**Shelf-carrying robot for order picking**

**Who and why**
- Warehouse operators bring whole racks to their pickers, so that nobody walks the aisles.
- They run the fleet and repair it with their own mechanics.
- The product is a low mobile robot that drives under a rack, lifts it and carries it.
- Volume: 300 a year.

**Racks and site**
- Rack with goods: 500 kg, 1.0 x 1.0 m. When carried, its centre of mass is up to 1.1 m above the floor and 100 mm off the middle.
- Underside 325 mm above the floor. An 800 mm square is clear between the legs.
- Codes mark the floor on a 1.2 m grid and the middle of each rack's underside. The robot reads both.
- Dry, dusty concrete with dips to 10 mm; 5 to 35 °C. Spilled goods drip from shelves.

**Targets**
- Rack feet at least 30 mm clear of the floor, within 4 s.
- The robot changes direction within one grid cell while the rack keeps its heading.
- At the picking station, the rack turns a quarter turn in 3 s.
- Travel at 1.4 m/s; stop within 1.5 m when loaded.
- 8 hours on a charge. 48 V, with 2.3 kW of motor rating in all.
- Safe among people, to ISO 3691-4.

**Service**
- One mechanic changes the battery in 15 minutes and a drive wheel without dismantling the running gear.
- The workshop hoist takes 250 kg.
- An 80 kg person may step on either end.

**Maker**
- A builder of special machines. It has no hard tooling for body-sized parts, and two fitters build each robot with hand tools.

---

**What the rack asks for**

The robot weighs about 190 kg, so 690 kg moves when loaded. Three cases size it:
- Lifting: 500 kg plus about 60 kg of lifted parts, 5.5 kN.
- Stopping at 0.9 m/s²: 690 x 0.9 = 621 N at the floor.
- A rack 100 mm off centre, which adds a tipping moment of 490 N m.

**1. Keep the rack's heading with a turntable.** Sideways-rolling wheels would avoid turning the body, but their small rollers suffer on dusty concrete and all four must stay loaded over dips. I use two plain driven wheels on the middle axle and a turntable above. The body sweeps a radius of 528 mm. The rack's legs begin 566 mm from the centre, at the corners of the 800 mm square.

**2. Let the rack's weight press the drive wheels down.** Sprung wheels would need about 1,240 N for that stop at a friction of 0.5, and more to keep that force in a dip. The empty robot weighs only 1,864 N, so the springs would leave its casters a third of that at best. Instead, each drive wheel shares a rocker with a front caster. The rear casters sit on a centrally pivoted beam, so the body rests on three points.
- The rocker pivot is 175 mm ahead of the axle. With the whole weight at the middle, the pivots carry 6,770 x 360/535 = 4,560 N and the wheels 150/325 of that, 2,100 N. The stop then needs a friction of 0.30. With the load 100 mm rearward I estimate 0.33, to be tested; dusty concrete gives about 0.5.
- A pivot 90 mm ahead would grip better, but with a high load 100 mm forward the rear would lift below 0.2 m/s².
- Three degrees of swing follow a dip of about 13 mm.

**3. Size the rocker for the load on one side.** One pivot takes 4,560/2 + 490/0.528 = 3.2 kN at rest. Its wheel takes 1.48 kN, which bends the arm by 259 N m at the pivot. The 52 mm of 12 mm S355 plate above the pivot hole alone holds this at 48 MPa. Fatigue at the boss's weld, with stops and dips, has to be worked out. The pins are 20 mm, in PTFE-lined bushes that need no grease.

**4. Drive.** Each wheel has a 750 W servo motor, a 20:1 right-angle reducer and a brake. The motor lies lengthwise, which leaves the middle free.
- Speed: 150 rpm on a 200 mm wheel is 1.57 m/s; the drivers hold it to 1.4.
- Force: 2.4 x 20 x 0.9 = 43 N m, or 860 N for the pair. Pulling away at 0.5 m/s² needs about 480 N with rolling drag.

**5. Lift round an open centre.** Cameras look down at the floor code and up at the rack code, so one central screw is out. A scissor whose arms start 10° from flat needs 5.5/tan 10° = 31 kN. Four separately driven screws must be kept in step electrically. I use four 20 x 5 ball screws, 212 mm apart, turned together by a hollow 100-tooth gear.
- The screws need 5,500 x 0.005/(2π x 0.9) = 4.9 N m together. Through 9.1:1 that is 0.54 N m before gear losses, from a motor rated at 1.27.
- In a stop with the load forward, the front screws carry about 3.6 kN each and the rear ones pull up with 0.8 kN. Double-row bearings under screwed covers hold both ways.
- Two 25 mm rods take the side force. 561 x 0.9/2 = 252 N, 145 mm above the bed, gives 24 MPa. At the top of the stroke the 43 mm guide bushes and the ball nuts are still whole on their rods and screws.
- The motor's brake holds about three times the load.

**6. Turntable.** A sealed slewing ring with a 200 mm bore carries a 640 mm steel disc with a rubber ring.
- A 1 m rack has about 88 kg m². Reaching 60°/s in 1 s takes 92 N m; the drive is rated at 150.
- The disc is 10 mm thick. If the rack bears all round, it sees about 25 MPa at the ring's edge; an off-centre load in a stop makes that about 60, of S235's 235. A rack that bears at a few points has to be worked out.
- No cable enters the disc, so it turns endlessly.

**7. Fit under 325 mm.** The floor gap is 25 mm, and the lowered rubber top is at 300. A stroke of 66 brings it to 366. With 60, a wheel or caster in a 10 mm dip, which lowers the rack's nearest corner by 6 to 9, would leave that foot only 35 - 9 = 26 mm clear.

**8. Keep drips and fingers out.** A formed gutter under the 3 mm gap round the disc drains onto the wheel guards. A steel guard encloses the ring's teeth.

**9. See people, and stop without the robot's computer.** A safety scanner looks out through an open front slot. It, two stop buttons and three contact strips feed a safety controller, which commands the 0.9 m/s² ramp and watches it on both wheels' encoders. From 1.4 m/s the stop takes 1.6 s, so the torque is cut after 1.8 s at the latest, and the scanner's longest field is 1.5 m.

**10. Power and leads.** A 48 V, 27 Ah lithium iron phosphate pack feeds two dual-axis drivers. The estimated peak is 93 A; the pack gives 120 A for 10 s. Most leads that run from front to rear lie in two trays. The three that follow the lift hang in U loops of 43 mm radius: 211 mm between ties that are never more than 110 mm apart. Even 3 mm past the stroke, the shorter leg of the U keeps 3.5 mm of straight lead, so the radius holds. It is 6.1 diameters of the motor lead, whose type must allow that.

**Making 300 a year**
- Base plate, ribs, rockers and beam: laser-cut S355, tabbed to locate, welded and powder coated. Critical holes are finished after welding.
- Lift bed and pivot seats: milled 6061-T6, with related bores cut in one set-up.
- Lift carrier: plasma-cut steel, milled to 12 mm on both faces, because the slewing ring needs a flat seat.
- Gears: 42CrMo4, hobbed. Only the pinions are hardened.
- Skirts and brackets: laser-cut, folded or rolled sheet.
- Top shell and gutter: vacuum-formed ABS, one forming tool each. A steel injection mould of this size is outside the shop's tooling.
- Wheel treads: TPU moulded onto turned hubs.
- Bought: motors, reducers, ball screws, bearings, slewing ring, casters, battery, electronics and sensors.

**Putting it together**
1. Weld and coat the chassis; fit the battery connector.
2. Build the lift bed on the bench with its nuts at one height; screw it down and add the guides.
3. Dowel the pivot seats; pin in the rockers and beam.
4. Fit the trays, the drive plate with cameras and switches, and the lift motor.
5. Tie the moving leads and lower the carrier onto its posts. Run the lift down and up before tightening: slots let the posts find their places without shims.
6. Add slewing ring, guard, hood, electronics deck and harness.
7. Fit posts, side panels, rear fascia, gutter and disc.
8. Slide in the battery; add strap, front fascia and shell.

For a battery change, step 8 is reversed: ten screws, with every plug left in. The base plate is open beside each wheel. Once shell, disc, gutter and side panel are off, a wheel comes off its six screws with the rocker in place. For hoisting, M8 eyes with 25 mm threads replace four disc screws.

**Check against the brief**
- 500 kg at 1.1 m, 100 mm off: to be tested. Without the rockers, 658 kg ride on the pivots and the beam. With the load forward, 658 x 9.81 x 0.175 - 490 = 639 N m holds the rear down against 500 kg acting 1.02 m above the pivots, so it lifts at about 1.2 m/s². A ramp that steep would have no margin; 0.9 m/s² uses about three quarters of that hold.
- Feet clear by 30 mm: met on a flat floor, 41. To be tested where a wheel or caster stands in a 10 mm dip: 41 - 9 = 32 leaves only 2 mm for the sag of robot and rack under load. A dip that takes a drive wheel and its caster together lowers the corner by 17.5: 41 - 17.5 = 23.5, a miss. The stroke must grow unless the buyer rules out dips that long. Within 4 s: met, 2.8 s at 24 mm/s plus ramps.
- Room under the rack: met, 702 mm wide and 300 high.
- Turn within a 1.2 m cell: met, 1.06 m.
- Rack heading kept: the disc can counter-turn at 60°/s; keeping step with the body is to be tested. Quarter turn in 3 s: met by calculation, 2.5.
- Codes: both have a clear view; reading to be tested.
- 1.4 m/s: just met, as the drivers hold the top speed there to keep the gentle stop short.
- Stop within 1.5 m: 1.4²/1.8 = 1.09 m plus reaction; to be tested.
- 8 hours: not shown. 1,300 Wh allows a mean of 160 W, but loaded travel takes 135 x 1.4 = 189 W for rolling drag alone. The shift's mean has to be worked out, and the pack enlarged if it is higher.
- 48 V and 2.3 kW: met, 2 x 750 + 2 x 400 W.
- 10 mm dips: met at the drive wheels, which follow about 13, but not shown at the rear. A rear caster follows 240 x tan 2.5° = 10.5, the last part against rubber; 0.5 mm is too little for a welded beam's tolerances, so its legs must be shortened.
- 5 to 35 °C: the shell's screw holes allow for its growth; electronics to be tested.
- Drips and dust: gutter to be tested; how the upper lens and the scanner stay clean has to be worked out.
- ISO 3691-4: to be assessed. Nothing watches the sides while a turning rack's corners sweep 707 mm from the centre; side sensors or a fenced station must be added.
- Battery in 15 minutes: to be tested. Wheel change: met, as the rocker stays in place, but the covers and the disc come off first.
- Hoist, 250 kg: met at the estimated 190; to be weighed.
- Step of 80 kg: steel bearers back the shell at both ends; to be tested.
- Two fitters with hand tools: to be tried; the press fits also need a bench press.

**Trade-offs and open points**
- If the brakes close at speed after a fault, I estimate 1.65 m/s². A high load more than 55 mm forward then makes the body nod until the base plate meets the rockers. Weaker wheel brakes must keep this stop to 0.9 m/s² too; their torque has to be worked out, as they must still stop the robot within 1.5 m.
- A loaded robot turns only on the spot, because an off-centre rack would heel it in a curve.
- The disc's rim is a pinch point while it comes down. A folding rubber skirt must close the opening under the raised disc; its room above the gutter, a sliding edge that lets the disc turn, and a way past it for drips have to be worked out.
- The middle of the tail has no contact strip. The robot reverses only to dock, slowly, with its push limited to 130 N. This stays open: unless the assessment accepts that push, a strip must cover the gap.
- The lift switches' trip points must be checked on the first robot.

The model that follows still lacks the weaker brakes, the skirt, the shorter beam legs and any longer stroke or side sensors. The brakes, the skirt and the guarding of the sides hold up its release, because people work beside the robot.

design.py (build123d, millimetres) builds the pieces and their assembly, and ends with product, the parts list, where each made piece names the folder of its shop programs. Its other words: bodies: what moves as one, the first standing still; joins: how the copies of a body hold; joints: a tree, each at 0 in the pose drawn; holds_by: the pair that keeps a setting, or hand, or load; stops: copies that meet at the end of a range; couples: gears, screws, belts and cables; rolls: how it runs on the floor; cables: drawn only; order: each copy with the way it comes from, and how far; show: about six seconds of the product at work; along: threaded on before the wire is fixed; bends: pressed aside as the other moves; carries: the load of its use; yearly: how many are made in a year; spec: the ratings, loads, sizes and flows of such a product; drives: what moves each axis; tools: tool points with their payload; unit: two parts of one bought reducer or screw; tolerances: datums, sizes and fits that matter, by piece. Part 1 of 4:

FILE: design.py
"""Shelf-lifting warehouse robot: two driven wheels on rockers, a four-screw lift and a turntable. The front is -y."""
import math
from functools import cache

from build123d import *


def sin(angle):
    return math.sin(math.radians(angle))


def cos(angle):
    return math.cos(math.radians(angle))


def tan(angle):
    return math.tan(math.radians(angle))


def grid(x, y, at=(0, 0)):
    """Four points, x and y to each side of a centre."""
    return [(at[0] + i * x, at[1] + j * y) for i in (-1, 1) for j in (-1, 1)]


def ring(radius, count, start=0, at=(0, 0)):
    return [(at[0] + radius * cos(start + 360 * k / count), at[1] + radius * sin(start + 360 * k / count)) for k in range(count)]


def pair(x, y):
    return [(-x, y), (x, y)]


def row(names, first, step, way):
    """Evenly spaced sockets on a cased unit, as name: (foot, the way it points)."""
    return {name: (Vector(first) + Vector(step) * k, Vector(way)) for k, name in enumerate(names)}


SIDES = (-1, 1)

# ---- Screws (ISO 4762, 7380, 10642)
PITCH = {3: 0.5, 4: 0.7, 5: 0.8, 6: 1, 8: 1.25, 10: 1.5, 12: 1.75}
CLEAR = {3: 3.4, 4: 4.5, 5: 5.5, 6: 6.6, 8: 9, 10: 11}
CAP_HEAD = {3: 5.5, 4: 7, 5: 8.5, 6: 10, 8: 13, 10: 16}
CAP_KEY = {3: 2.5, 4: 3, 5: 4, 6: 5, 8: 6, 10: 8}
LOW_KEY = {3: 2, 4: 2.5, 5: 3, 6: 4, 8: 5}
SUNK_HEAD = 2.24  # times the thread
LEAD_IN = 0.6  # the chamfer at the mouth of a milled seat

# ---- Outline in plan: a flat middle, a bow, a short link and a corner
HALF_W, HALF_L = 341, 470
BOW_R, BOW_A, LINK, CORNER_R = 500, 15, 4, 160
FLAT_X = HALF_W - CORNER_R * (1 - sin(BOW_A)) - LINK * cos(BOW_A) - BOW_R * sin(BOW_A)
BOW_END = FLAT_X + BOW_R * math.radians(BOW_A)
CORNER_X = HALF_W - CORNER_R
CORNER_Y = HALF_L - BOW_R * (1 - cos(BOW_A)) - LINK * sin(BOW_A) - CORNER_R * cos(BOW_A)

# ---- Chassis
FLOOR_GAP, BASE_T, BASE_LIP = 25, 8, 2
BASE_Z = FLOOR_GAP + BASE_T
RIB_T, RIB_H, RIB_X, RIB_FRONT, RIB_REAR = 8, 72, 166, -240, 244
TAB_L, TAB_H, TAB_PLAY = 30, 6, 0.2
SIDE_TABS, FRONT_TABS, REAR_TABS, STRAP_TABS = (-170, 10, 190), (-110, 90), (-110, 110), (-40, 40)  # the front rib fits one way round
FINGER_Y, FINGER_W, FINGER_Z = 125, 30, 186
FRONT_RIB_X, FRONT_RIB_KNEE, FRONT_RIB_LOW = 300, 244, 28  # its low ends pass under the rockers, and back the plate along the whole of both pivot seats
CASTER_HOLE, VIEW_HOLE = 146, 114

# ---- Skirt: fascias and side panels
SKIRT_T, SKIRT_TOP, SEAM_Y, SEAM_GAP = 1.5, 232, 255, 1
END_TAB_X, END_TAB_W, CORNER_TAB_Y, CORNER_TAB_W, SIDE_TAB_Y, SIDE_TAB_W = 66, 34, 276, 30, (120, 200), 36
FLOOR_TAB_L, SKIRT_SCREW, KEY_HOLE, PANEL_FLANGE, EAR_W = 25, 14, 10, 26, 28
# Lamp windows: (distance along the wall from the middle, height, corner radius)
FRONT_LAMP = [(128, 184, 14), (140, 136, 18), (250, 138, 300), (330, 150, 5), (368, 207, 4), (250, 190, 300)]
REAR_LAMPS = [[(140, 181, 10), (133, 134, 10), (189, 136, 6), (203, 184, 6)],
              [(214, 185, 6), (200, 137, 6), (264, 141, 6), (287, 191, 6)],
              [(299, 192, 6), (276, 142, 6), (346, 147, 12), (382, 199, 10)]]
LENS_T, LENS_FROM, LENS_TO, LENS_Z, LENS_H = 3, 118, 386, 169, 92
SLOT_W, SLOT_H, SLOT_Z = 300, 24, 106  # open, with no pane: the scanner sees 158 degrees through it, and the robot's whole width from 20 ahead of the bumper
SHROUD_Z, SHROUD_SEAM, SHROUD_BACK, SHROUD_TIP, SHROUD_DROPS = 126, 112, 31, (165, -453), (70, 46)  # the black niche behind the slot
FRONT_STOP_Z, REAR_STOP_Z, POWER_Z, STOP_HOLE, POWER_HOLE = 185, 192, 153, 16, 22
STOP_D, STOP_H, STOP_BEZEL = 30, 14, 2  # a low mushroom, whose rim stays outside the fascia when it is latched
RESET_AT, RELEASE_AT, BUTTON_HOLE, BUTTON_L = (150, 168), (150, 138), 16, 24  # reset and brake release in the left side panel
MOUTH_W, MOUTH_H, MOUTH_Z, FRAME_W, FRAME_H, FRAME_T = 66, 74, 81, 86, 90, 2
# The bumpers are deepest at the nose and the tail, where they stand 4 and 7 beyond the stop buttons
BUMPER_T, BUMPER_SIDE, BUMPER_H, BUMPER_END = 18, 10, 24, 290
REAR_EDGE_T, REAR_EDGE_SIDE, REAR_EDGE_H, REAR_EDGE_X = 22, 8, 14, 113
REAR_EDGE_Z = BASE_Z + REAR_EDGE_H / 2
BUMPER_LEAD, REAR_LEAD, REAR_LEAD_D = (38, 43), 135, 5
BROW_T, BROW_W, BROW_Z = 2, 24, 226  # the rib inside each fascia
LAMP_AT, LAMP_TURN, LAMP_LEG_W = (228, -412), 27, 14
LAMP_BOARD, LAMP_HOLE_X, LAMP_PLUGS = (150, 36), 55, [(68, -8), (68, 8)]
PCB_T, SPACER_L, SPACER_D = 1.6, 8, 4.2  # self-clinching standoffs M3

# ---- Top shell
DECK_Z, SHELL_T, SHELL_DRAFT, SHELL_GAP, SHELL_EDGE = 295, 3, 1.5, 1, 10
CROWN_R, CROWN_A, FACET_R, FACET_A, FACET_WAY = 392, 13, 362, 15.5, 47
BAND_Z, LEG_Z = 220, 42
# The lower edge of the shell's side, behind and ahead of its leg: (y, z, radius)
SIDE_LINE = [(310, BAND_Z, 0), (-62, 184, 130), (-195, LEG_Z, 0)]
LEG_LINE = [(-282, LEG_Z, 0), (-262, 140, 200), (-275, BAND_Z, 22)]
SHELL_SCREWS, SHELL_HOLE, POST_FLATS, EAR_HOLE = grid(284, 202), 8, 14, 17
DIMPLE_D, DIMPLE_H, DIMPLE_A = 21, 7, 25  # the slope of its wall
# The gutter under the gap round the disc. Its upper face: (radius, depth below its flange)
GUTTER_T, GUTTER_HALF, GUTTER_FLAT, DRAINS, DRAIN_D = 2, 338, 166, pair(312, 0), 8  # its flange is a square with cut corners
GUTTER_LINE = [(294, 6), (301, 6), (305, 14), (326, 14), (331, 0), (2 * GUTTER_HALF, 0)]
GUTTER_OUTLINE = [tuple((Rot(0, 0, 90 * k) * Pos(GUTTER_HALF, s * GUTTER_FLAT)).position)[:2] for k in range(4) for s in SIDES]
GUTTER_Z = DECK_Z - DIMPLE_H - SHELL_T
POST_TOP = GUTTER_Z - GUTTER_T
FRONT_POSTS, REAR_POSTS = SHELL_SCREWS[::2], SHELL_SCREWS[1::2]
BEARER_T, BEARER_L, BEARER_Y, BEARER_FOOT, BEARER_W = 3, 150, 342, 19, 43  # under the nose and the tail
CUSHION_T, CUSHION_SIZE = 6, (140, 34)
BEARER_TOP = DECK_Z - SHELL_T - CUSHION_T + 2  # the foam is squeezed by 2

# ---- Turntable
DISC_D, DISC_T, DISC_Z, DISC_GAP, OPENING_D, DISC_TURN = 640, 10, 286, 3, 216, 4
PAD_D, PAD_T, PAD_SCREWS = 440, 4, ring(283, 6, -DISC_TURN)
DISC_SCREWS = ring(161, 8)
WELL_D, WELL_WALL, WELL_TOP, WELL_SCREWS = 145, 11, 278, ring(78, 3)
WELL_FLOOR_D, WELL_FLOOR_T, EYE_D = 172, 2, 56
RING_BORE, RING_RACE, RING_H, RING_STEP, RING_TEETH = 200, 279, 35, 5, 180
RING_BOLTS, RING_DOWELS = ring(120, 8, 22.5), [(0, -120), (0, 120)]
DIAMOND_D, DIAMOND_H = 10, 10  # the head of the second locating pin
CARRIER_T, CARRIER_R, NOSE_AT, NOSE_R = 12, 188, (35, -208), 30  # round, with a nose for the pinion
FLANK_L = math.sqrt(math.hypot(*NOSE_AT) ** 2 - (CARRIER_R - NOSE_R) ** 2)
FLANK_A = math.degrees(math.atan2(NOSE_AT[0], -NOSE_AT[1]) + math.atan2(FLANK_L, CARRIER_R - NOSE_R))
GEAR_GUARD_T, GEAR_GUARD_H, GEAR_GUARD_SEAM, GEAR_GUARD_HOLE, GEAR_GUARD_THREAD = 1.5, 44, 2, 5, 9  # it ends 8 under the disc
RING_Z = DISC_Z - RING_H - RING_STEP
CARRIER_Z = RING_Z - CARRIER_T

# ---- Lift and gears
STROKE, OVERRUN, LEAD = 66, 3, 5  # 60 would leave a rack's foot 26 clear when a wheel stands in a dip
MODULE, SUN_TEETH, SCREW_TEETH, PINION_TEETH = 2, 100, 50, 22  # a pinion passes through its reducer's pilot hole
BACKLASH, PINION_BACKLASH = 0.12, 0.25  # the pinions' reducers have 0.2 of play in their seats
LIFT_RATIO, TURN_RATIO, WHEEL_RATIO = 4, 20, 20
SCREW_AT = ring(MODULE * (SUN_TEETH + SCREW_TEETH) / 2, 4, 45)
LIFT_PINION_AT = (0, MODULE * (SUN_TEETH + PINION_TEETH) / 2)
TURN_PINION_AT = (0, -MODULE * (RING_TEETH + PINION_TEETH) / 2)
HOME_R, HOME_L, HOME_HOLE, SENSOR_GAP = 204, 60, 12.5, 2
HOME_AT, ZERO_HOLE = ring(HOME_R, 1, -108)[0], (0, -HOME_R)
GUIDE_AT = pair(135, 0)
BED_X, BED_Y, BED_T, BED_SCREWS, BED_RECESS = 155, 160, 20, grid(138, 45), 3
BED_TOP = BASE_Z + BED_T
THRUST_BORE, THRUST_D, THRUST_W = 15, 35, 15.9  # bearing 3202
SUN_BORE, SUN_D, SUN_W = 100, 125, 13  # bearing 61820
COVER_T, COVER_SCREWS = 4, ring(24, 3, 90)
GEAR_LIFT, GEAR_W, PINION_W, PINION_HUB = 7, 16, 22, 8
GEAR_Z = BED_TOP + GEAR_LIFT
KEY_W, KEY_L, PINION_KEY_L = 5, 16, 25  # DIN 6885 A
SCREW_D, SCREW_TOP, NUT_Z = 20, 235, 110
NUT_D, NUT_FLANGE, NUT_FLANGE_T, NUT_L, NUT_CIRCLE = 36, 58, 10, 51, 47  # ball nut 2005, DIN 69051 form B
NUT_HOLES = ring(NUT_CIRCLE / 2, 4, 45)  # the outer four of its six holes, DIN 69051-5 pattern 1
# Sunk slots in the carrier let each post turn 3.7 degrees either way, or 0.05 in height: half of what one tooth of its gear gives
POST_BORE, POST_BORE_H, POST_SLOT, POST_EYE = 12, 6.5, 3, 24
TUBE_Z = NUT_Z + NUT_FLANGE_T
TUBE_L = CARRIER_Z - TUBE_Z
GUIDE_D, GUIDE_THREAD, STOP_T, COLLAR_D, COLLAR_WALL = 25, 19, 8, 32, 3
GUIDE_L = CARRIER_Z - OVERRUN - 1 - STOP_T - BED_TOP
COLLAR_L = NUT_Z - OVERRUN - BED_TOP
BUSH_L = BED_TOP + GUIDE_L - STROKE - OVERRUN - NUT_Z
WASHER_D, WASHER_T, SHAFT_M = 21, 5, 5
PILLAR_H, PILLARS, PLATE_T, PLATE_X = 35, grid(45, 146), 5, 74
PLATE_Z = BED_TOP + PILLAR_H
PLATE_TOP = PLATE_Z + PLATE_T
SERVO_PILOT, SERVO_HOLES, SERVO_SHAFT, SERVO_COLLAR, SERVO_FLANGE = 50, ring(35, 4, 45), 14, 6, 12  # 60 frame reducer flange
SERVO_SEAT = SERVO_PILOT + 0.2
PINION_END = SERVO_COLLAR + PINION_HUB + PINION_W
LIFT_HEAD, TURN_HEAD = 76, 89  # flange to motor axis
SERVO_PLUGS = (115, 178)  # power and encoder, from the output's axis

# ---- Running gear
WHEEL_D, WHEEL_W, WHEEL_X, TREAD_T = 200, 50, 300, 8
AXLE_Z = WHEEL_D / 2
HUB_WEB, HUB_INSET, HUB_RIM, HUB_PILOT, WHEEL_BOLTS = 12, 9, 10, 30, ring(25, 6, 30)
ARM_T, ARM_X, ARM_OFFSET = 12, 264, 12  # an arm lies off the middle of its seat, so that a shell post can stand on the outer lug
# The load's centre lies up to 1.1 m high and 100 off the axis; loaded, the robot turns only on the spot.
# A rocker's pivot lies midway between its drive wheel and its caster, which share its load.
PIVOT_Y, PIVOT_Z, BEAM_Y, SWING = -175, 82, 335, 3
BEAM_FREE, BEAM_SWING, BEAM_LEG = 1.5, 2.5, (199, 215)  # the beam meets a buffer, and then one of its legs meets the base plate
SEAT_X, SEAT_Y, SEAT_FOOT, LUG_W, LUG_TOP, SEAT_GAP = 45, 49, 12, 66, 24, 50.6
SEAT_SCREWS, SET_SCREW_X, SEAT_DOWELS, SEAT_DOWEL_D = grid(34, 41), -35, [(-12, -38), (-12, 38)], 6
SEAT_DOWEL_HOLE = SEAT_DOWEL_D + 0.03  # it slips over the dowels, which hold its wheel square within 0.05 degrees
SEAT_POSTS = [(FRONT_POSTS[1][0] - ARM_X + ARM_OFFSET, s * (FRONT_POSTS[1][1] - PIVOT_Y)) for s in SIDES]  # one for each hand
BUFFER_D, BUFFER_H, BUFFER_Y = 16, 8, 34
BUFFERS = [(ARM_OFFSET, s * BUFFER_Y) for s in SIDES]
HEEL_Z, BEAM_HEEL_Z = (BASE_Z + SEAT_FOOT + BUFFER_H + (BUFFER_Y + BUFFER_D / 2) * tan(angle) for angle in (SWING, BEAM_FREE))
PIN_D, BOSS_D, BOSS_SHOULDER, BOSS_BORE, BOSS_L, BUSH_FLANGE = 20, 36, 42, 23, 47, 1.5  # flanged wrapped bush, ISO 3547
BUSH_ROOT, BOSS_MOUTH = 1.5, 1.7  # the radius under its flange, and the chamfer that clears it
FRONT_CASTER, REAR_CASTER_X = (240, -350), 120
CASTERS = pair(*FRONT_CASTER) + pair(REAR_CASTER_X, BEAM_Y)
CASTER_H, CASTER_D, CASTER_TRAIL, CASTER_PLATE, CASTER_HOLES = 100, 75, 25, 4, grid(38, 28)
FOOT_SIZE, FOOT_T = (100, 84), 10
FOOT_TOP = CASTER_H + FOOT_T
REDUCER_W, REDUCER_SIZE, REDUCER_PILOT, REDUCER_HOLES = 80, 104, 80, grid(40, 40)
REDUCER_X = ARM_X - ARM_T / 2
TAIL_SWING = SWING + 0.2  # just past its buffer, a rocker's tail meets the base plate
TAIL_Z = BASE_Z + (REDUCER_SIZE / 2 - PIVOT_Y) * tan(TAIL_SWING)
FLANGE_X = WHEEL_X - WHEEL_W / 2 + HUB_INSET
MOTOR_X, MOTOR_Y, MOTOR_L, MOTOR_PLUGS = REDUCER_X - REDUCER_W / 2, 95, 165, (85, 150)
PLUG_Z, PLUG_ASIDE, PLUG_L = 52, 12, 30  # the wheel motors' angled plugs, from the motor's axis
GUARD_R, GUARD_A, GUARD_W = 114, 55, 66

# ---- Electrics and what carries them
# The battery slides out forward from under its hood. Its strap presses it against the front rib, and onto the connector there.
BATTERY = (260, 150, 205)
BATTERY_Y = RIB_FRONT - RIB_T / 2 - BATTERY[1] / 2
HOOD_T, HOOD_X, HOOD_Y, HOOD_FOOT, HOOD_LIP = 3, 134, BATTERY_Y - 1, 28, 24
HOOD_H = BATTERY[2] + 2 + HOOD_T
HOOD_SCREWS, HOOD_TOP = grid(151, 66), BASE_Z + HOOD_H
STRAP_T, STRAP_W, STRAP_PLAY, STRAP_SCREWS = 4, 120, 2, pair(45, HOOD_H + 14)
STRAP_Y = HOOD_Y - BATTERY[1] / 2 - 2 * HOOD_T
FOAM_T, FOAM_SIZE, FOAM_Z = 10, (100, 140), 95  # the foam is squeezed by 3
PLUG_AT, PLUG_NOSE, PLUG_DEPTH, PLUG_PLAY, PLUG_FLANGE, PLUG_HOLES = (-96, 135), (46, 106), 10, 1, 4, [(0, -61), (0, 61)]
BATTERY_PORTS = {"plus": (14, 15), "minus": (14, 43), "charge": (14, -15), "auxiliary minus": (14, -43), "switch": (-14, 29), "CAN": (-14, 1)}
PLUG_BOSS, POLES, POLE_D, POLE_L = 6, [BATTERY_PORTS[port] for port in ("plus", "minus")], 8, 14  # of its pins only the two main ones are drawn
DECK_T, DECK_X, DECK_Y, DECK_W, DECK_TOP, DECK_FOOT = 3, 275, 285, 140, 208, 30
DECK_SCREWS = grid(293, 45)
DRIVER_X, DRIVER_HOLES, DRIVER_FACE, CLINCH_HOLE = 180, grid(79, 40), 65, 5.4
DRIVER_PORTS = {"plus": (-42, 14), "minus": (-28, 14), "motor 2": (10, 14), "encoder 2": (-2, 30), "logic": (42, 14), "safety": (28, 30)}
DRIVER_REAR = {"motor 1": (0, 14), "encoder 1": (0, 30), "speed": (24, 30), "CAN": (59, 30), "link in": (-45, 30), "link out": (45, 30),
               "plus in": (-45, 14), "plus out": (45, 14), "minus in": (-59, 14), "minus out": (59, 14), "resistor": (-24, 14)}
DRIVER_FLANGE = 3
BOARD, BOARD_HOLES = (160, 90), grid(75, 20) + [(0, -20), (0, 20)]
BOARD_Z = DECK_TOP - DECK_T + SPACER_L
# The board's side-entry plugs: (x, its front or rear edge)
BOARD_PLUGS = {"supply": (-66, -1), "speaker": (-50, -1), "battery": (-37, -1), "lift": (-19, -1), "home": (3, -1), "safety": (28, -1), "computer": (46, -1), "front lamps": (64, -1),
               "drivers": (-60, 1), "power button": (20, 1), "rear lamps": (60, 1)}
TIE_X, TIE_Y = (-58, -43, -28, -8, 16, 37, 55), -57
LID_T, LID_X, LID_FOOT, LID_L, LID_Z = 3, 88, 19, 134, DECK_TOP + DRIVER_FLANGE
TRAY_T, TRAY_W, TRAY_L, TRAY_Z, TRAY_SCREW_Z, HARNESS_Z = 2, 66, 290, 190, 172, 218
BRIDGE_T, BRIDGE_W, BRIDGE_Y, BRIDGE_TOP, BRIDGE_SCREWS = 2, 90, 52, 200, grid(30, 66)
# The carrier's three leads hang in service loops, tied to a hanger on the well floor and to the front leg of the camera bridge
LOOPS = {"motor": (22, 7), "encoder": (34, 5), "home": (-34, 3)}  # x and diameter
LOOP_R, LOOP_Z, LOOP_TIE_Z = 43, PLATE_TOP + 10, 184
TIE_HOLE, TIE_STAND, TIE_W, TIE_T = 5, 4, 4.6, 1.2  # a push-mount tie holds its lead clear of the sheet
HANGER_Y, HANGER_Z = -BRIDGE_Y - 2 * LOOP_R, LOOP_TIE_Z - 10
HANGER_GAP, HANGER_GAP_Z = 20, 196  # for the top camera's lead
CAMERA_HOLES, CAMERA_H, CAMERA_EYE = pair(28, 0), 22, 40  # the lower lens is 85 above the floor, and sees a circle of 157
SWITCH_T, SWITCH_FEET, SWITCH_HOLES, SWITCH_NOSE = 3, [(62, 24), (62, 40)], pair(7, 0), 15
SWITCH_X = GUIDE_AT[1][0] - NUT_FLANGE / 2 - SENSOR_GAP - SWITCH_NOSE
SWITCH_TRIP = 2  # a switch changes over when the guide bush's lower edge is this far above its axis
SWITCH_Z = (NUT_Z - SWITCH_TRIP, NUT_Z + STROKE - SWITCH_TRIP)  # they trip at the ends of the stroke, before the hard stops
SCANNER_Y, SCANNER_W, SCANNER_HOLES, SCANNER_PORTS = -438, 50, pair(15, -38), (-56, -38)  # heights from its scan plane
SOCKET_Y, SOCKET_HOLES = 468, pair(22, -68)
SPEAKER_AT, SPEAKER_HOLES, SOUND_HOLE = (-100, 202), grid(24, 24), 46
RESISTOR_AT, RESISTOR_HOLES = (-245, 325), grid(18.5, 17.5)  # the base plate takes its heat
# Units on the walls of the battery hood and the legs of the deck: (side, y and z of the middle, holes along y and z).
# Before each socket there is room for a straight plug 35 long and the bend of its lead.
FUSES, CONTACTOR, COMPUTER = (-1, HOOD_Y, 148, pair(49, 0)), (-1, HOOD_Y, 205, pair(32, 0)), (1, HOOD_Y, 172, grid(49, 45))
CONVERTER, SAFETY = (-1, DECK_Y, 150, grid(58, 26)), (1, DECK_Y - 5, 118, grid(44, 68))
HOOD_UNITS, DECK_UNITS, SOCKET_L = (FUSES, CONTACTOR, COMPUTER), (CONVERTER, SAFETY), 8
FUSE_CASE, COMPUTER_CASE, CONVERTER_CASE, SAFETY_CASE = (84, 40, 32), (84, 120, 42), (84, 64, 28), (100, 120, 36)
FUSE_SOCKETS = {**row(("5 A out", "in"), (-FUSE_CASE[0] / 2, -11, 23), (0, 22, 0), (-1, 0, 0)), **row(("80 A out",), (FUSE_CASE[0] / 2, 11, 23), (0, 0, 0), (1, 0, 0))}
COMPUTER_SOCKETS = row(("floor camera", "top camera", "board", "scanner"), (30, -30, COMPUTER_CASE[2]), (0, 18, 0), (0, 0, 1))
CONVERTER_SOCKETS = row(("plus in", "minus in", "logic", "board"), (30, CONVERTER_CASE[1] / 2, 19), (-20, 0, 0), (0, 1, 0))
SAFETY_SOCKETS = {**row(("front stop", "scanner", "bumper", "contactor", "release", "reset"), (-SAFETY_CASE[0] / 2, -50, 27), (0, 20, 0), (-1, 0, 0)),
                  **row(("drivers", "board", "right speed", "left speed"), (-30, SAFETY_CASE[1] / 2, 17), (20, 0, 0), (0, 1, 0)),
                  **row(("rear strips", "rear stop"), (SAFETY_CASE[0] / 2, -50, 17), (0, 20, 0), (1, 0, 0))}

SEAT_PLACES = [Pos(x, y, BASE_Z) * Rot(0, 0, angle) * Pos(-ARM_OFFSET, 0) for x, y, angle in ((-ARM_X, PIVOT_Y, 180), (ARM_X, PIVOT_Y, 0), (0, BEAM_Y, 90))]
FASCIA_SCREWS = pair(END_TAB_X, SKIRT_SCREW - HALF_L) + pair(HALF_W - SKIRT_SCREW, -CORNER_TAB_Y)
PANEL_SCREWS = [(HALF_W - SKIRT_SCREW, s * y) for y in SIDE_TAB_Y for s in SIDES]


# ======================================================================== Sketches and features
def corner_cuts(points):
    """For each corner (x, y, radius) of a polygon: where its rounding begins, its middle, and where it ends."""
    cuts = []
    for k, point in enumerate(points):
        here, radius = Vector(*point[:2]), point[2] if len(point) > 2 else 0
        back, on = ((Vector(*points[i % len(points)][:2]) - here).normalized() for i in (k - 1, k + 1))
        half = back.get_angle(on) / 2
        reach = radius / tan(half)
        cuts.append((here + back * reach, here + (back + on).normalized() * (radius / sin(half) - radius), here + on * reach) if radius else (here,))
    return cuts


def outline(points):
    """A polygon with rounded corners, as a face that looks up."""
    cuts = corner_cuts(points)
    with BuildSketch() as sketch:
        with BuildLine():
            for cut, following in zip(cuts, cuts[1:] + cuts[:1]):
                if len(cut) == 3:
                    ThreePointArc(*cut)
                if (following[0] - cut[-1]).length > 1e-6:
                    Line(cut[-1], following[0])
        make_face()
    face = sketch.face()
    return face if face.normal_at().Z > 0 else -face


def strip(points, thickness, radius):
    """The section of a bent sheet: its right face runs through the points, and radius is the inner one."""
    ways = [(Vector(*b) - Vector(*a)).normalized() for a, b in zip(points, points[1:])]
    right, left = [], []
    for point, a, b in zip(points, ways[:1] + ways, ways + ways[-1:]):
        turn = a.cross(b).Z
        across = Vector(0, 0, 1).cross(a + b) * (thickness / (1 + a.dot(b)))
        radii = (0, 0) if abs(turn) < 1e-9 else (radius + thickness, radius) if turn > 0 else (radius, radius + thickness)
        right.append((*point, radii[0]))
        left.append((point[0] + across.X, point[1] + across.Y, radii[1]))
    return outline(right + left[::-1])


def chamfered(points):
    """A turned section (r, z, chamfer) with its chamfers cut."""
    out = []
    for k, point in enumerate(points):
        here = Vector(*point[:2])
        ends = [here + (Vector(*points[i % len(points)][:2]) - here).normalized() * point[2] for i in (k - 1, k + 1)] if len(point) > 2 else [here]
        out += [(v.X, v.Y) for v in ends]
    return out


def turn(section, mode=Mode.ADD):
    revolve(Plane.XZ * outline(chamfered(section)), Axis.Z, mode=mode)


def sleeve(bore, outside, z0, z1, edge=0.5):
    return [(bore / 2, z0, edge), (outside / 2, z0, edge), (outside / 2, z1, edge), (bore / 2, z1, edge)]


def block(x0, x1, y0, y1, z0, z1, radius=0, mode=Mode.ADD):
    extrude(Pos(0, 0, z0) * outline([(x0, y0, radius), (x1, y0, radius), (x1, y1, radius), (x0, y1, radius)]), z1 - z0, mode=mode)


def on(plane, points):
    return [plane.location * Pos(*point) for point in points]


def level(z, way=1):
    """The plane at height z, seen from above or, turned about x, from below."""
    return Plane((0, 0, z), (1, 0, 0), (0, 0, way))


def bosses(plane, points, diameter, height, mode=Mode.ADD):
    with Locations(*on(plane, points)):
        Cylinder(diameter / 2, height, align=(Align.CENTER, Align.CENTER, Align.MIN), mode=mode)


def holes(plane, points, diameter, depth):
    bosses(plane.offset(-depth), points, diameter, depth, Mode.SUBTRACT)


def lead_ins(plane, points, diameter):
    with Locations(*on(plane.offset(-LEAD_IN), points)):
        Cone(diameter / 2, diameter / 2 + LEAD_IN, LEAD_IN, align=(Align.CENTER, Align.CENTER, Align.MIN), mode=Mode.SUBTRACT)


def sunk_holes(plane, points, thread, depth):
    with Locations(*on(plane, points)):
        CounterSinkHole(CLEAR[thread] / 2, SUNK_HEAD * thread / 2, depth, 90)


@cache
def blind_thread(thread, depth):
    """The thread, the tap drill three pitches deeper, and the drill's point."""
    core, floor = round(thread - PITCH[thread] + 0.01, 1) / 2, -depth - 3 * PITCH[thread]
    with BuildPart() as part:
        turn([(0, 0), (thread / 2, 0), (thread / 2, -depth), (core, -depth), (core, floor), (0, floor - core * tan(31))])
    return part.part


def tapped(plane, points, thread, depth):
    cutter = blind_thread(thread, depth)
    with Locations(*on(plane, points)):
        add(cutter, mode=Mode.SUBTRACT)


def gear_face(teeth):
    """Involute teeth of 20 degrees, the first on +x."""
    pitch = MODULE * teeth / 2
    base, tip, root = pitch * cos(20), pitch + MODULE, pitch - 1.25 * MODULE
    involute = lambda r: math.degrees(math.sqrt((r / base) ** 2 - 1) - math.acos(base / r))
    backlash = PINION_BACKLASH if teeth == PINION_TEETH else BACKLASH
    half = lambda r: 90 / teeth - math.degrees(backlash / 2 / pitch) + involute(pitch) - involute(max(r, base))
    spot = lambda r, angle: Vector(r * cos(angle), r * sin(angle))
    foot, edges = max(root, base), []
    for k in range(teeth):
        middle = 360 * k / teeth
        for s in SIDES:
            edges.append(Edge.make_three_point_arc(*(spot(r, middle + s * half(r)) for r in (foot, pitch, tip))))
            if foot > root:
                edges.append(Edge.make_line(spot(root, middle + s * half(root)), spot(foot, middle + s * half(root))))
        edges.append(Edge.make_line(spot(tip, middle - half(tip)), spot(tip, middle + half(tip))))
        edges.append(Edge.make_line(spot(root, middle + half(root)), spot(root, middle + 360 / teeth - half(root))))
    return Face(Wire(edges))


def cut_teeth(teeth, z0, z1):
    extrude(Pos(0, 0, z0) * gear_face(teeth), z1 - z0, dir=(0, 0, 1), mode=Mode.INTERSECT)


def tip_radius(teeth):
    return MODULE * (teeth + 2) / 2


def keyway_depth(bore):
    return bore / 2 + 2.3  # DIN 6885, key 5 x 5


def key_seat(shaft, z, length):
    extrude(Plane.YZ.offset(shaft / 2 - 3) * key_face(length, z), 4, mode=Mode.SUBTRACT)


def key_face(length, z=0):
    return outline([(x, y, KEY_W / 2) for x, y in ((-KEY_W / 2, z - length / 2), (KEY_W / 2, z - length / 2), (KEY_W / 2, z + length / 2), (-KEY_W / 2, z + length / 2))])


def rounded_corners(size, radius):
    return [(i * size[0] / 2, j * size[1] / 2, radius) for i, j in ((-1, -1), (1, -1), (1, 1), (-1, 1))]


def tabs(centres, y=0):
    """The points that tabs add to a lower edge which runs toward +x."""
    return [p for c in centres for p in ((c - TAB_L / 2, y), (c - TAB_L / 2, y - TAB_H), (c + TAB_L / 2, y - TAB_H), (c + TAB_L / 2, y))]


def tab_slots(points, thickness, angle, depth):
    with Locations(*[Pos(x, y, depth / 2) * Rot(0, 0, angle) for x, y in points]):
        Box(TAB_L + TAB_PLAY, thickness + TAB_PLAY, depth, mode=Mode.SUBTRACT)


def tie_holes(y, z, thickness):
    """A hole for each looped lead's tie, in an upright sheet whose front face lies at y."""
    holes(Plane.XZ.offset(-y), [(x, z) for x, _ in LOOPS.values()], TIE_HOLE, thickness)


def plan(out=0):
    """The robot's outline in plan, grown by out."""
    with BuildSketch() as sketch:
        with BuildLine():
            flat = Line((0, -HALF_L - out), (FLAT_X, -HALF_L - out))
            bow = JernArc(flat @ 1, flat % 1, BOW_R + out, BOW_A)
            link = PolarLine(bow @ 1, LINK, BOW_A)
            corner = JernArc(link @ 1, link % 1, CORNER_R + out, 90 - BOW_A)
            Polyline(corner @ 1, (HALF_W + out, 0), (0, 0), flat @ 0)
        make_face()
        mirror(about=Plane.YZ)
        mirror(about=Plane.XZ)
    return sketch.sketch


def wall(along, out=0):
    """The point of the front wall that lies so far along it from the middle toward +x, and its outward normal."""
    if along <= BOW_END:
        centre, radius, angle = Vector(FLAT_X, BOW_R - HALF_L), BOW_R, math.degrees((along - FLAT_X) / BOW_R)
    else:
        centre, radius, angle = Vector(CORNER_X, -CORNER_Y), CORNER_R, BOW_A + math.degrees((along - BOW_END - LINK) / CORNER_R)
    normal = Vector(sin(angle), -cos(angle))
    return centre + normal * (radius + out), normal


def wall_plane(along, z):
    point, normal = wall(along)
    return Plane((point.X, point.Y, z), (-normal.Y, normal.X, 0), normal)


def wall_window(points):
    """A cutter for a window in the curved wall, square to the wall at both of its ends."""
    (a, normal_a), (b, normal_b) = wall(min(p[0] for p in points)), wall(max(p[0] for p in points))
    apex = a + normal_a * ((b - a).cross(normal_b).Z / normal_a.cross(normal_b).Z)
    way = (normal_a + normal_b).normalized()
    rays = [wall(p[0])[0] - apex for p in points]
    across = Vector(0, 0, 1).cross(way)
    depths = [ray.dot(way) for ray in rays]
    with BuildPart() as cutter:
        loft([Plane(apex + way * depth, across, way) * outline([(ray.dot(across) * depth / ray.dot(way), *p[1:]) for ray, p in zip(rays, points)])
              for depth in (min(depths) - 8, max(depths) + 8)], ruled=True)
    return cutter.part


# ======================================================================== Covers
@cache
def shell_body(inset, z0, ease=0):
    """The solid under the shell's skin, or inset below it: a flat deck, a conical crown and four cut corners. The forming tool's edges are eased."""
    top = DECK_Z - inset
    with BuildPart() as part:
        extrude(Pos(0, 0, z0) * plan(SHELL_GAP + SHELL_T - inset + (SKIRT_TOP - z0) * tan(SHELL_DRAFT)), top - z0 + 10, taper=SHELL_DRAFT)
        crown = CROWN_R - inset * tan(CROWN_A / 2)
        turn([(0, z0), (600, z0), (600, top - (600 - crown) * tan(CROWN_A)), (crown, top), (0, top)], Mode.INTERSECT)
        facet = FACET_R - inset * tan(FACET_A / 2)
        for way in (FACET_WAY, 180 - FACET_WAY, 180 + FACET_WAY, -FACET_WAY):
            split(bisect_by=Plane((facet * cos(way), facet * sin(way), top), z_dir=(sin(FACET_A) * cos(way), sin(FACET_A) * sin(way), cos(FACET_A))), keep=Keep.BOTTOM)
        wall_edges = [edge for face in part.faces() if abs(face.normal_at().Z) < 0.1 for edge in face.edges()]
        fillet([edge for face in part.faces() if face.normal_at().Z > 0.5 for edge in face.edges() if edge in wall_edges], SHELL_EDGE - inset + ease)
        dimple = shell_dimple(inset, ease)
        with Locations(*on(level(top), SHELL_SCREWS)):
            add(dimple, mode=Mode.SUBTRACT)
    return part.part


def shell_dimple(inset, ease):
    floor = DIMPLE_D / 2 - DIMPLE_H / 2 * tan(DIMPLE_A) + inset * tan(45 - DIMPLE_A / 2)
    mouth = floor + DIMPLE_H * tan(DIMPLE_A)
    with BuildPart() as part:
        revolve(Plane.XZ * outline([(0, -DIMPLE_H), (floor, -DIMPLE_H, 3 + inset), (mouth, 0, 6 - inset + 2 * ease), (mouth + 5, 0), (mouth + 5, 1), (0, 1)]), Axis.Z)
    return part.part


def make_top_shell():
    far = HALF_L + 30
    with BuildPart() as part:
        add(shell_body(0, LEG_Z))
        add(shell_body(SHELL_T, LEG_Z - 1), mode=Mode.SUBTRACT)
        extrude(Plane.YZ * outline([(far, 0), (far, BAND_Z), *SIDE_LINE, (SIDE_LINE[-1][0], 0)]), far, both=True, mode=Mode.SUBTRACT)
        extrude(Plane.YZ * outline([(LEG_LINE[0][0], 0), *LEG_LINE, (-far, BAND_Z), (-far, 0)]), far, both=True, mode=Mode.SUBTRACT)
        holes(level(DECK_Z), [(0, 0)], DISC_D + 2 * DISC_GAP, SHELL_T)
        holes(level(DECK_Z), SHELL_SCREWS, SHELL_HOLE, DIMPLE_H + SHELL_T)  # wide, as the shell grows with heat
    return part.part


def floor_tabs(places, width):
    """Tabs bent in at the skirt's lower edge, with their reliefs. Each place lies on the outer face, with its +y inward."""
    with BuildPart() as tab:
        extrude(Plane.YZ * strip([(0, 6), (0, 0), (FLOOR_TAB_L, 0)], SKIRT_T, SKIRT_T), width / 2, both=True)
        holes(level(SKIRT_T), [(0, SKIRT_SCREW)], 6, SKIRT_T)
    with Locations(*places):
        Box(width + 4, 8, 10, mode=Mode.SUBTRACT)
        add(tab.part)


@cache
def fascia_blank():
    with BuildPart() as part:
        extrude(Pos(0, 0, BASE_Z) * plan(), SKIRT_TOP - BASE_Z)
        extrude(Pos(0, 0, BASE_Z) * plan(-SKIRT_T), SKIRT_TOP - BASE_Z, mode=Mode.SUBTRACT)
        split(bisect_by=Plane.XZ.offset(SEAM_Y))
        floor_tabs([Pos(s * END_TAB_X, -HALF_L, BASE_Z) for s in SIDES], END_TAB_W)
        floor_tabs([Pos(s * HALF_W, -CORNER_TAB_Y, BASE_Z) * Rot(0, 0, s * 90) for s in SIDES], CORNER_TAB_W)
    return part.part


FASCIA_FACE = Plane.XZ.offset(HALF_L)


def make_front_fascia():
    with BuildPart() as part:
        add(fascia_blank())
        lamp = wall_window(FRONT_LAMP)
        add([lamp, lamp.mirror(Plane.YZ)], mode=Mode.SUBTRACT)
        extrude(FASCIA_FACE * outline([(x, SLOT_Z + z, 5) for x, z in ((-SLOT_W / 2, -SLOT_H / 2), (SLOT_W / 2, -SLOT_H / 2), (SLOT_W / 2, SLOT_H / 2), (-SLOT_W / 2, SLOT_H / 2))]), -20, mode=Mode.SUBTRACT)
        holes(FASCIA_FACE, [(0, FRONT_STOP_Z)], STOP_HOLE + 0.3, SKIRT_T)
        holes(FASCIA_FACE, [BUMPER_LEAD], 6, SKIRT_T)
    return part.part


def make_rear_fascia():
    with BuildPart() as part:
        add(fascia_blank())
        lamps = [wall_window(points) for points in REAR_LAMPS]
        add(lamps + [lamp.mirror(Plane.YZ) for lamp in lamps], mode=Mode.SUBTRACT)
        with BuildSketch(FASCIA_FACE):
            with Locations((0, MOUTH_Z)):
                RectangleRounded(MOUTH_W, MOUTH_H, 3)
        extrude(amount=-SKIRT_T, mode=Mode.SUBTRACT)
        holes(FASCIA_FACE, [(0, REAR_STOP_Z)], STOP_HOLE + 0.3, SKIRT_T)
        holes(FASCIA_FACE, [(0, POWER_Z)], POWER_HOLE + 0.3, SKIRT_T)
        lead = wall_plane(REAR_LEAD, REAR_EDGE_Z).offset(1)
        for s in SIDES:
            holes(Plane((s * lead.origin.X, lead.origin.Y, REAR_EDGE_Z), z_dir=(s * lead.z_dir.X, lead.z_dir.Y, 0)), [(0, 0)], REAR_LEAD_D, SKIRT_T + 2)
    return part.part


SCANNER_BACK = Plane((0, SCANNER_Y + SCANNER_W / 2 + SKIRT_T, SLOT_Z), (-1, 0, 0), (0, 1, 0))  # the outer face of the shroud's back wall


def make_scanner_shroud():  # a roof with a back wall, which carries the scanner, and two wings that keep out of its fan
    back = (SHROUD_BACK, SCANNER_Y + SCANNER_W / 2 - SKIRT_T)
    edge = [SHROUD_TIP, back, (-back[0], back[1]), (-SHROUD_TIP[0], SHROUD_TIP[1])]
    with BuildPart() as part:
        extrude(plan(-SKIRT_T), SKIRT_T)
        block(-SHROUD_SEAM, SHROUD_SEAM, -HALF_L, 0, 0, SKIRT_T, mode=Mode.INTERSECT)
        extrude(plan(-SKIRT_T - LENS_T - 2), SKIRT_T)  # beyond its seam, the lamp lenses pass between it and the fascia
        extrude(outline(edge + [(-SHROUD_TIP[0], -HALF_L), (SHROUD_TIP[0], -HALF_L)]), SKIRT_T, mode=Mode.INTERSECT)
        for a, b, drop in zip(edge, edge[1:], (SHROUD_DROPS[1], *SHROUD_DROPS)):
            run = Vector(a) - Vector(b)
            section = Plane((Vector(a) + Vector(b)) / 2, Vector(0, 0, 1).cross(run), run)
            extrude(section * strip([(-2, 0), (SKIRT_T, 0), (SKIRT_T, -drop)], SKIRT_T, SKIRT_T), run.length / 2 - 1, both=True)
        holes(level(SKIRT_T), FASCIA_SCREWS[:2], KEY_HOLE, SKIRT_T)  # for the driver
        holes(Plane(Pos(0, 0, -SHROUD_Z) * SCANNER_BACK.location), SCANNER_HOLES, CLEAR[4], SKIRT_T)
    return part.part


def make_mouth_frame():  # guards the edges of the charging mouth
    with BuildPart() as part:
        with BuildSketch():
            RectangleRounded(FRAME_W, FRAME_H, 5)
            RectangleRounded(MOUTH_W, MOUTH_H, 3, mode=Mode.SUBTRACT)
        extrude(amount=FRAME_T)
    return part.part


PANEL_FACE = Plane.YZ.offset(HALF_W)


def make_side_panel():  # under the shell, its top flange has two ears that slip over the shell's posts
    edge, posts = HALF_W - PANEL_FLANGE, SHELL_SCREWS[2:]
    with BuildPart() as part:
        extrude(Plane.XZ * strip([(HALF_W, BASE_Z), (HALF_W, SKIRT_TOP), (edge, SKIRT_TOP)], SKIRT_T, SKIRT_T), SEAM_Y - SEAM_GAP, both=True)
        for x, y in posts:
            extrude(Pos(0, y, SKIRT_TOP) * outline([(x - EAR_W / 2, -EAR_W / 2, 10), (edge, -EAR_W / 2), (edge, EAR_W / 2), (x - EAR_W / 2, EAR_W / 2, 10)]), -SKIRT_T)
        holes(level(SKIRT_TOP), posts, EAR_HOLE, SKIRT_T)
        holes(PANEL_FACE, [RESET_AT, RELEASE_AT], BUTTON_HOLE + 0.3, SKIRT_T)  # on the right side, the shell's leg covers them
        holes(level(SKIRT_TOP), PANEL_SCREWS, KEY_HOLE, SKIRT_T)  # for the driver
        floor_tabs([Pos(HALF_W, y, BASE_Z) * Rot(0, 0, 90) for _, y in PANEL_SCREWS], SIDE_TAB_W)
    return part.part


def make_wheel_guard():
    with BuildPart() as part:
        with BuildSketch(Plane.XZ):
            with Locations((GUARD_R, 0)):
                Rectangle(SKIRT_T, GUARD_W, align=Align.MIN)
        revolve(axis=Axis.Z, revolution_arc=2 * GUARD_A)
        block(GUARD_R, GUARD_R + SKIRT_T, -20, 0, 0, GUARD_W)  # a drip lip behind the wheel
    return part.part


LAMP_FRAMES = [Pos(s * LAMP_AT[0], LAMP_AT[1]) * Rot(0, 0, s * LAMP_TURN) for s in SIDES]  # on each tab's outer face, +y inward
LAMP_TAB_H = BROW_Z + BROW_T - LENS_Z + 14


def make_fascia_rib():  # stiffens the fascia's top and carries its two lamp boards
    with BuildPart() as tab:
        extrude(Plane.YZ * strip([(BROW_T, -LAMP_TAB_H), (BROW_T, 0), (-8, 0)], BROW_T, BROW_T), LAMP_LEG_W / 2, both=True)
        holes(Plane.XZ, [(0, LENS_Z - BROW_Z - BROW_T)], SPACER_D, BROW_T)
    with BuildPart() as part:
        extrude(Pos(0, 0, -BROW_T) * plan(-SKIRT_T), BROW_T)
        split(bisect_by=Plane.XZ.offset(CORNER_Y + 6))
        start, end = ((LAMP_FRAMES[1] * Pos(x, -6)).position for x in (-LAMP_HOLE_X - LAMP_LEG_W, LAMP_HOLE_X + LAMP_LEG_W))
        edge = [(FLAT_X, BROW_W - HALF_L), (start.X, start.Y), (end.X, end.Y), (HALF_W - BROW_W, -CORNER_Y - 6), (HALF_W - BROW_W, 0)]
        extrude(outline(edge + [(-x, y) for x, y in edge[::-1]]), -BROW_T, mode=Mode.SUBTRACT)
        holes(level(0), FASCIA_SCREWS[:2], KEY_HOLE, BROW_T)  # for the driver
        with Locations(*[frame * Pos(s * LAMP_HOLE_X, 0) for frame in LAMP_FRAMES for s in SIDES]):
            add(tab.part)
    return part.part


def make_lens():
    with BuildPart() as part:
        extrude(plan(-SKIRT_T), LENS_H / 2, both=True)
        extrude(plan(-SKIRT_T - LENS_T), LENS_H / 2, both=True, mode=Mode.SUBTRACT)
        ends = [wall(along, out)[0] for along, out in ((LENS_FROM, -30), (LENS_FROM, 10), (250, 80), (LENS_TO, 10), (LENS_TO, -30), (250, -80))]
        extrude(outline([(p.X, p.Y) for p in ends]), LENS_H, both=True, mode=Mode.INTERSECT)
    return part.part

def make_bumper():
    with BuildPart() as part:
        extrude(Pos(0, BUMPER_SIDE - BUMPER_T, FLOOR_GAP) * plan(BUMPER_SIDE), BUMPER_H)
        fillet(part.edges().filter_by(Plane.XY), 8)
        extrude(Pos(0, 0, FLOOR_GAP) * plan(BASE_LIP), BASE_T, mode=Mode.SUBTRACT)
        extrude(Pos(0, 0, FLOOR_GAP) * plan(), BUMPER_H, mode=Mode.SUBTRACT)
        split(bisect_by=Plane.XZ.offset(BUMPER_END))
        bosses(FASCIA_FACE.offset(-5), [BUMPER_LEAD], 5.9, 6)  # a moulded bush takes its lead through the fascia
    return part.part


def make_rear_bumper():  # the other hand is the same strip, turned over
    with BuildPart() as part:
        extrude(Pos(0, REAR_EDGE_SIDE - REAR_EDGE_T) * plan(REAR_EDGE_SIDE), REAR_EDGE_H / 2, both=True)
        fillet(part.edges().filter_by(Plane.XY), 4)
        extrude(plan(), REAR_EDGE_H, both=True, mode=Mode.SUBTRACT)
        block(REAR_EDGE_X, 2 * HALF_W, -2 * HALF_L, -BUMPER_END - 5, -REAR_EDGE_H, REAR_EDGE_H, mode=Mode.INTERSECT)
        bosses(wall_plane(REAR_LEAD, 0).offset(-5), [(0, 0)], REAR_LEAD_D - 0.2, 6)  # the bush of its lead
    return part.part


def gutter_section(line):
    return strip([(r, -depth - GUTTER_T) for r, depth in line], GUTTER_T, GUTTER_T)


def make_gutter():  # catches what runs off a shelf through the gap round the disc, and drains it onto the wheel guards
    with BuildPart() as part:
        revolve(Plane.XZ * gutter_section(GUTTER_LINE), Axis.Z)
        extrude(outline(GUTTER_OUTLINE), 20, both=True, mode=Mode.INTERSECT)
        holes(level(0), SHELL_SCREWS, SHELL_HOLE, GUTTER_T)
        holes(level(0), DRAINS, DRAIN_D, 20)
    return part.part


POST_SPIGOT, POST_SPIGOT_L, POST_TOP_THREAD, POST_FOOT_THREAD = SHELL_HOLE - 1, SHELL_T + GUTTER_T, 13, 14


def shell_post(length):  # its spigot takes the screw's force off the plastic
    with BuildPart() as part:
        with BuildSketch():
            RegularPolygon(POST_FLATS / 2, 6, major_radius=False)
        extrude(amount=length)
        turn([(0, length), (POST_SPIGOT / 2, length), (POST_SPIGOT / 2, length + POST_SPIGOT_L, 0.3), (0, length + POST_SPIGOT_L)])
        tapped(level(length + POST_SPIGOT_L), [(0, 0)], 4, POST_TOP_THREAD)
        tapped(level(0, -1), [(0, 0)], 6, POST_FOOT_THREAD)
    return part.part


def make_shell_post():
    return shell_post(POST_TOP - BASE_Z)


def make_front_shell_post():
    return shell_post(POST_TOP - SEAT_TOP)


def make_shell_bearer():  # takes a step on the shell's nose or tail
    height = BEARER_TOP - HOOD_TOP - BEARER_T
    with BuildPart() as part:
        extrude(Plane.YZ * strip([(-BEARER_FOOT, 0), (BEARER_T, 0), (BEARER_T, height), (BEARER_W, height)], BEARER_T, BEARER_T), BEARER_L / 2, both=True)
    return part.part


CUSHION_OUTLINE = rounded_corners(CUSHION_SIZE, 5)


def make_shell_cushion():
    with BuildPart() as part:
        extrude(outline(CUSHION_OUTLINE), CUSHION_T)
    return part.part


# ======================================================================== Chassis
def placed(places, points):
    return [tuple((place * Pos(*point)).position)[:2] for place in places for point in points]


HALF_TURNS = [Rot(0, 0, 0), Rot(0, 0, 180)]
BASE_THREADS = {8: placed(SEAT_PLACES, SEAT_SCREWS) + BED_SCREWS,
                6: placed([Pos(0, HOOD_Y)], HOOD_SCREWS) + placed([Pos(0, DECK_Y)], DECK_SCREWS) + placed([Pos(0, SOCKET_Y)], SOCKET_HOLES) + REAR_POSTS,
                5: placed(HALF_TURNS, FASCIA_SCREWS + PANEL_SCREWS),
                4: placed([Pos(*SPEAKER_AT)], SPEAKER_HOLES) + placed([Pos(*RESISTOR_AT)], RESISTOR_HOLES)}
BASE_DOWELS = placed(SEAT_PLACES, SEAT_DOWELS)


def make_base_plate():
    top, under = level(BASE_T), level(0, -1)
    with BuildPart() as part:
        extrude(plan(BASE_LIP), BASE_T)
        holes(top, CASTERS, CASTER_HOLE, BASE_T)
        holes(top, [(0, 0)], VIEW_HOLE, BASE_T)
        holes(top, SCREW_AT, 26, BASE_T)
        holes(top, [SPEAKER_AT], SOUND_HOLE, BASE_T)
        for s in SIDES:  # open to the side, so that a wheel comes off with its rocker in place
            block(s * (WHEEL_X - WHEEL_W / 2 - 5), s * (HALF_W + 20), -87, 87, 0, BASE_T, 8, Mode.SUBTRACT)
        tab_slots([(s * RIB_X, y) for s in SIDES for y in SIDE_TABS], RIB_T, 90, BASE_T)
        tab_slots([(x, RIB_FRONT) for x in FRONT_TABS] + [(x, RIB_REAR) for x in REAR_TABS], RIB_T, 0, BASE_T)
        tab_slots([(x, STRAP_Y - (STRAP_T - STRAP_PLAY - TAB_PLAY) / 2) for x in STRAP_TABS], STRAP_T + STRAP_PLAY, 0, BASE_T)
        for thread, points in BASE_THREADS.items():
            holes(top, points, thread, BASE_T)
        holes(top, BASE_DOWELS, SEAT_DOWEL_D, BASE_T)
        sunk_holes(under, GUIDE_AT, 8, BASE_T)
    return part.part


def make_side_rib():
    front, rear, top = RIB_FRONT + RIB_T / 2, RIB_REAR + RIB_T / 2, FINGER_Z - BASE_Z
    fingers = [p for y in (FINGER_Y, -FINGER_Y) for p in ((y + FINGER_W / 2, RIB_H, 8), (y + FINGER_W / 2, top, 5), (y - FINGER_W / 2, top, 5), (y - FINGER_W / 2, RIB_H, 8))]
    with BuildPart() as part:
        extrude(outline([(front, 0), *tabs(SIDE_TABS), (rear, 0), (rear, RIB_H), *fingers, (front, RIB_H)]), RIB_T / 2, both=True)
        holes(level(RIB_T / 2), pair(FINGER_Y, TRAY_SCREW_Z - BASE_Z), 5, RIB_T)
    return part.part


def make_front_rib():  # its finger carries the battery's connector
    side = [(FRONT_RIB_X, 0), (FRONT_RIB_X, FRONT_RIB_LOW, 8), (FRONT_RIB_KNEE, FRONT_RIB_LOW, 30), (RIB_X + 16, RIB_H, 8)]
    x, half, top = PLUG_AT[0], PLUG_NOSE[0] / 2 + 12, PLUG_AT[1] + PLUG_HOLES[1][1] + 11
    finger = [(x + half, RIB_H, 8), (x + half, top, 8), (x - half, top, 8), (x - half, RIB_H, 8)]
    with BuildPart() as part:
        extrude(outline([*tabs(FRONT_TABS), *side, *finger, *[(-x, *rest) for x, *rest in side[::-1]]]), RIB_T / 2, both=True)
        extrude(Pos(*PLUG_AT) * outline(rounded_corners([size + 2 * PLUG_PLAY for size in PLUG_NOSE], 5)), RIB_T / 2, both=True, mode=Mode.SUBTRACT)
        holes(level(RIB_T / 2), placed([Pos(*PLUG_AT)], PLUG_HOLES), 4, RIB_T)
    return part.part


def make_rear_rib():
    half = RIB_X - RIB_T / 2
    with BuildPart() as part:
        extrude(outline([(-half, 0), *tabs(REAR_TABS), (half, 0), (half, RIB_H), (-half, RIB_H)]), RIB_T / 2, both=True)
    return part.part


# ======================================================================== Running gear
PIN_H = PIVOT_Z - BASE_Z
SEAT_H = PIN_H + LUG_TOP
SEAT_TOP, SEAT_THREAD = BASE_Z + SEAT_H, 11
PIN_SECTION = [(0, -SEAT_X), (PIN_D / 2 - 0.01, -SEAT_X, 1), (PIN_D / 2 - 0.01, SEAT_X), (13, SEAT_X), (13, SEAT_X + 4, 0.5), (0, SEAT_X + 4)]
PIN_GROOVE = (PIN_D - 3, SET_SCREW_X - 3.5, SET_SCREW_X + 3.5)  # diameter, from, to
BOSS_STEP = ARM_OFFSET - ARM_T / 2  # the shoulder that sets it square to its arm
BOSS_SECTION = [(BOSS_BORE / 2, -BOSS_L / 2, BOSS_MOUTH), (BOSS_SHOULDER / 2, -BOSS_L / 2, 1), (BOSS_SHOULDER / 2, BOSS_STEP), (BOSS_D / 2 - 0.1, BOSS_STEP),
                (BOSS_D / 2 - 0.1, BOSS_L / 2, 1), (BOSS_BORE / 2, BOSS_L / 2, BOSS_MOUTH)]
RIM_R = WHEEL_D / 2 - TREAD_T
HUB_SECTION = [(HUB_PILOT / 2, HUB_INSET, 0.5), (RIM_R - HUB_RIM, HUB_INSET, 2), (RIM_R - HUB_RIM, 0, 1), (RIM_R, 0), (RIM_R, WHEEL_W), (RIM_R - HUB_RIM, WHEEL_W, 1),
               (RIM_R - HUB_RIM, HUB_INSET + HUB_WEB, 2), (HUB_PILOT / 2, HUB_INSET + HUB_WEB, 0.5)]
TREAD_SECTION = [(RIM_R, 0), (WHEEL_D / 2 - 0.5, 0, 2.5), (WHEEL_D / 2, WHEEL_W / 2), (WHEEL_D / 2 - 0.5, WHEEL_W, 2.5), (RIM_R, WHEEL_W)]


def turned(section):
    with BuildPart() as part:
        turn(section)
    return part.part


def make_pivot_seat():
    with BuildPart() as part:
        block(-SEAT_X, SEAT_X, -SEAT_Y, SEAT_Y, 0, SEAT_FOOT)
        for s in SIDES:
            block(s * SEAT_GAP / 2, s * SEAT_X, -LUG_W / 2, LUG_W / 2, SEAT_FOOT, SEAT_H)
        holes(Plane.YZ.offset(SEAT_X), [(0, PIN_H)], PIN_D, 2 * SEAT_X)
        lead_ins(Plane.YZ.offset(SEAT_X), [(0, PIN_H)], PIN_D)
        holes(level(SEAT_FOOT), SEAT_SCREWS, CLEAR[8], SEAT_FOOT)
        holes(level(SEAT_FOOT), BUFFERS, 5, SEAT_FOOT)
        holes(level(SEAT_FOOT), SEAT_DOWELS, SEAT_DOWEL_HOLE, SEAT_FOOT)
        tapped(level(SEAT_H), SEAT_POSTS, 6, SEAT_THREAD)
        holes(level(SEAT_H), [(SET_SCREW_X, 0)], 6, LUG_TOP)
    return part.part


def make_pivot_pin():
    diameter, z0, z1 = PIN_GROOVE
    with BuildPart() as part:
        turn(PIN_SECTION)
        turn([(diameter / 2, z0), (PIN_D, z0), (PIN_D, z1), (diameter / 2, z1)], Mode.SUBTRACT)
    return part.part


def make_pivot_boss():
    return turned(BOSS_SECTION)


def make_rocker_arm():
    half, caster = REDUCER_SIZE / 2, FRONT_CASTER[1]
    with BuildPart() as part:
        extrude(outline([(caster - 36, FOOT_TOP), *tabs([caster], FOOT_TOP), (caster + 72, FOOT_TOP, 10), (PIVOT_Y - 46, HEEL_Z, 5), (PIVOT_Y + 50, HEEL_Z, 10),
                         (-half - 10, TAIL_Z, 10), (half + 10, TAIL_Z, 10), (half + 10, AXLE_Z + half, 10), (caster + 100, AXLE_Z + half, 80), (caster - 36, FOOT_TOP + 18, 6)]), ARM_T / 2, both=True)
        holes(level(ARM_T / 2), [(0, AXLE_Z)], REDUCER_PILOT + 0.3, ARM_T)
        holes(level(ARM_T / 2), placed([Pos(0, AXLE_Z)], REDUCER_HOLES), CLEAR[10], ARM_T)
        holes(level(ARM_T / 2), [(PIVOT_Y, PIVOT_Z)], BOSS_D, ARM_T)
    return part.part


def make_caster_beam():  # its legs reach round the casters, and their soles land flat on the base plate
    inner, outer = ((x, PIVOT_Z - (PIN_H - x * sin(BEAM_SWING)) / cos(BEAM_SWING)) for x in BEAM_LEG)
    half = [(45, BEAM_HEEL_Z, 3), (63, FOOT_TOP, 5), *tabs([REAR_CASTER_X], FOOT_TOP), (REAR_CASTER_X + FOOT_SIZE[0] / 2 + 8, FOOT_TOP, 8), (inner[0], FOOT_TOP - 24, 12), inner, outer,
            (outer[0], FOOT_TOP + 14, 25), (60, FOOT_TOP + 36, 60)]
    with BuildPart() as part:
        extrude(outline(half + [(-x, *rest) for x, *rest in half[::-1]]), ARM_T / 2, both=True)
        holes(level(ARM_T / 2), [(0, PIVOT_Z)], BOSS_D, ARM_T)
    return part.part


def caster_foot(slot, angle):
    with BuildPart() as part:
        with BuildSketch():
            RectangleRounded(*FOOT_SIZE, 10)
        extrude(amount=FOOT_T)
        tab_slots([slot], ARM_T, angle, FOOT_T)
        holes(level(FOOT_T), CASTER_HOLES, 8, FOOT_T)
    return part.part


def make_rocker_foot():
    return caster_foot((ARM_X - FRONT_CASTER[0], 0), 90)
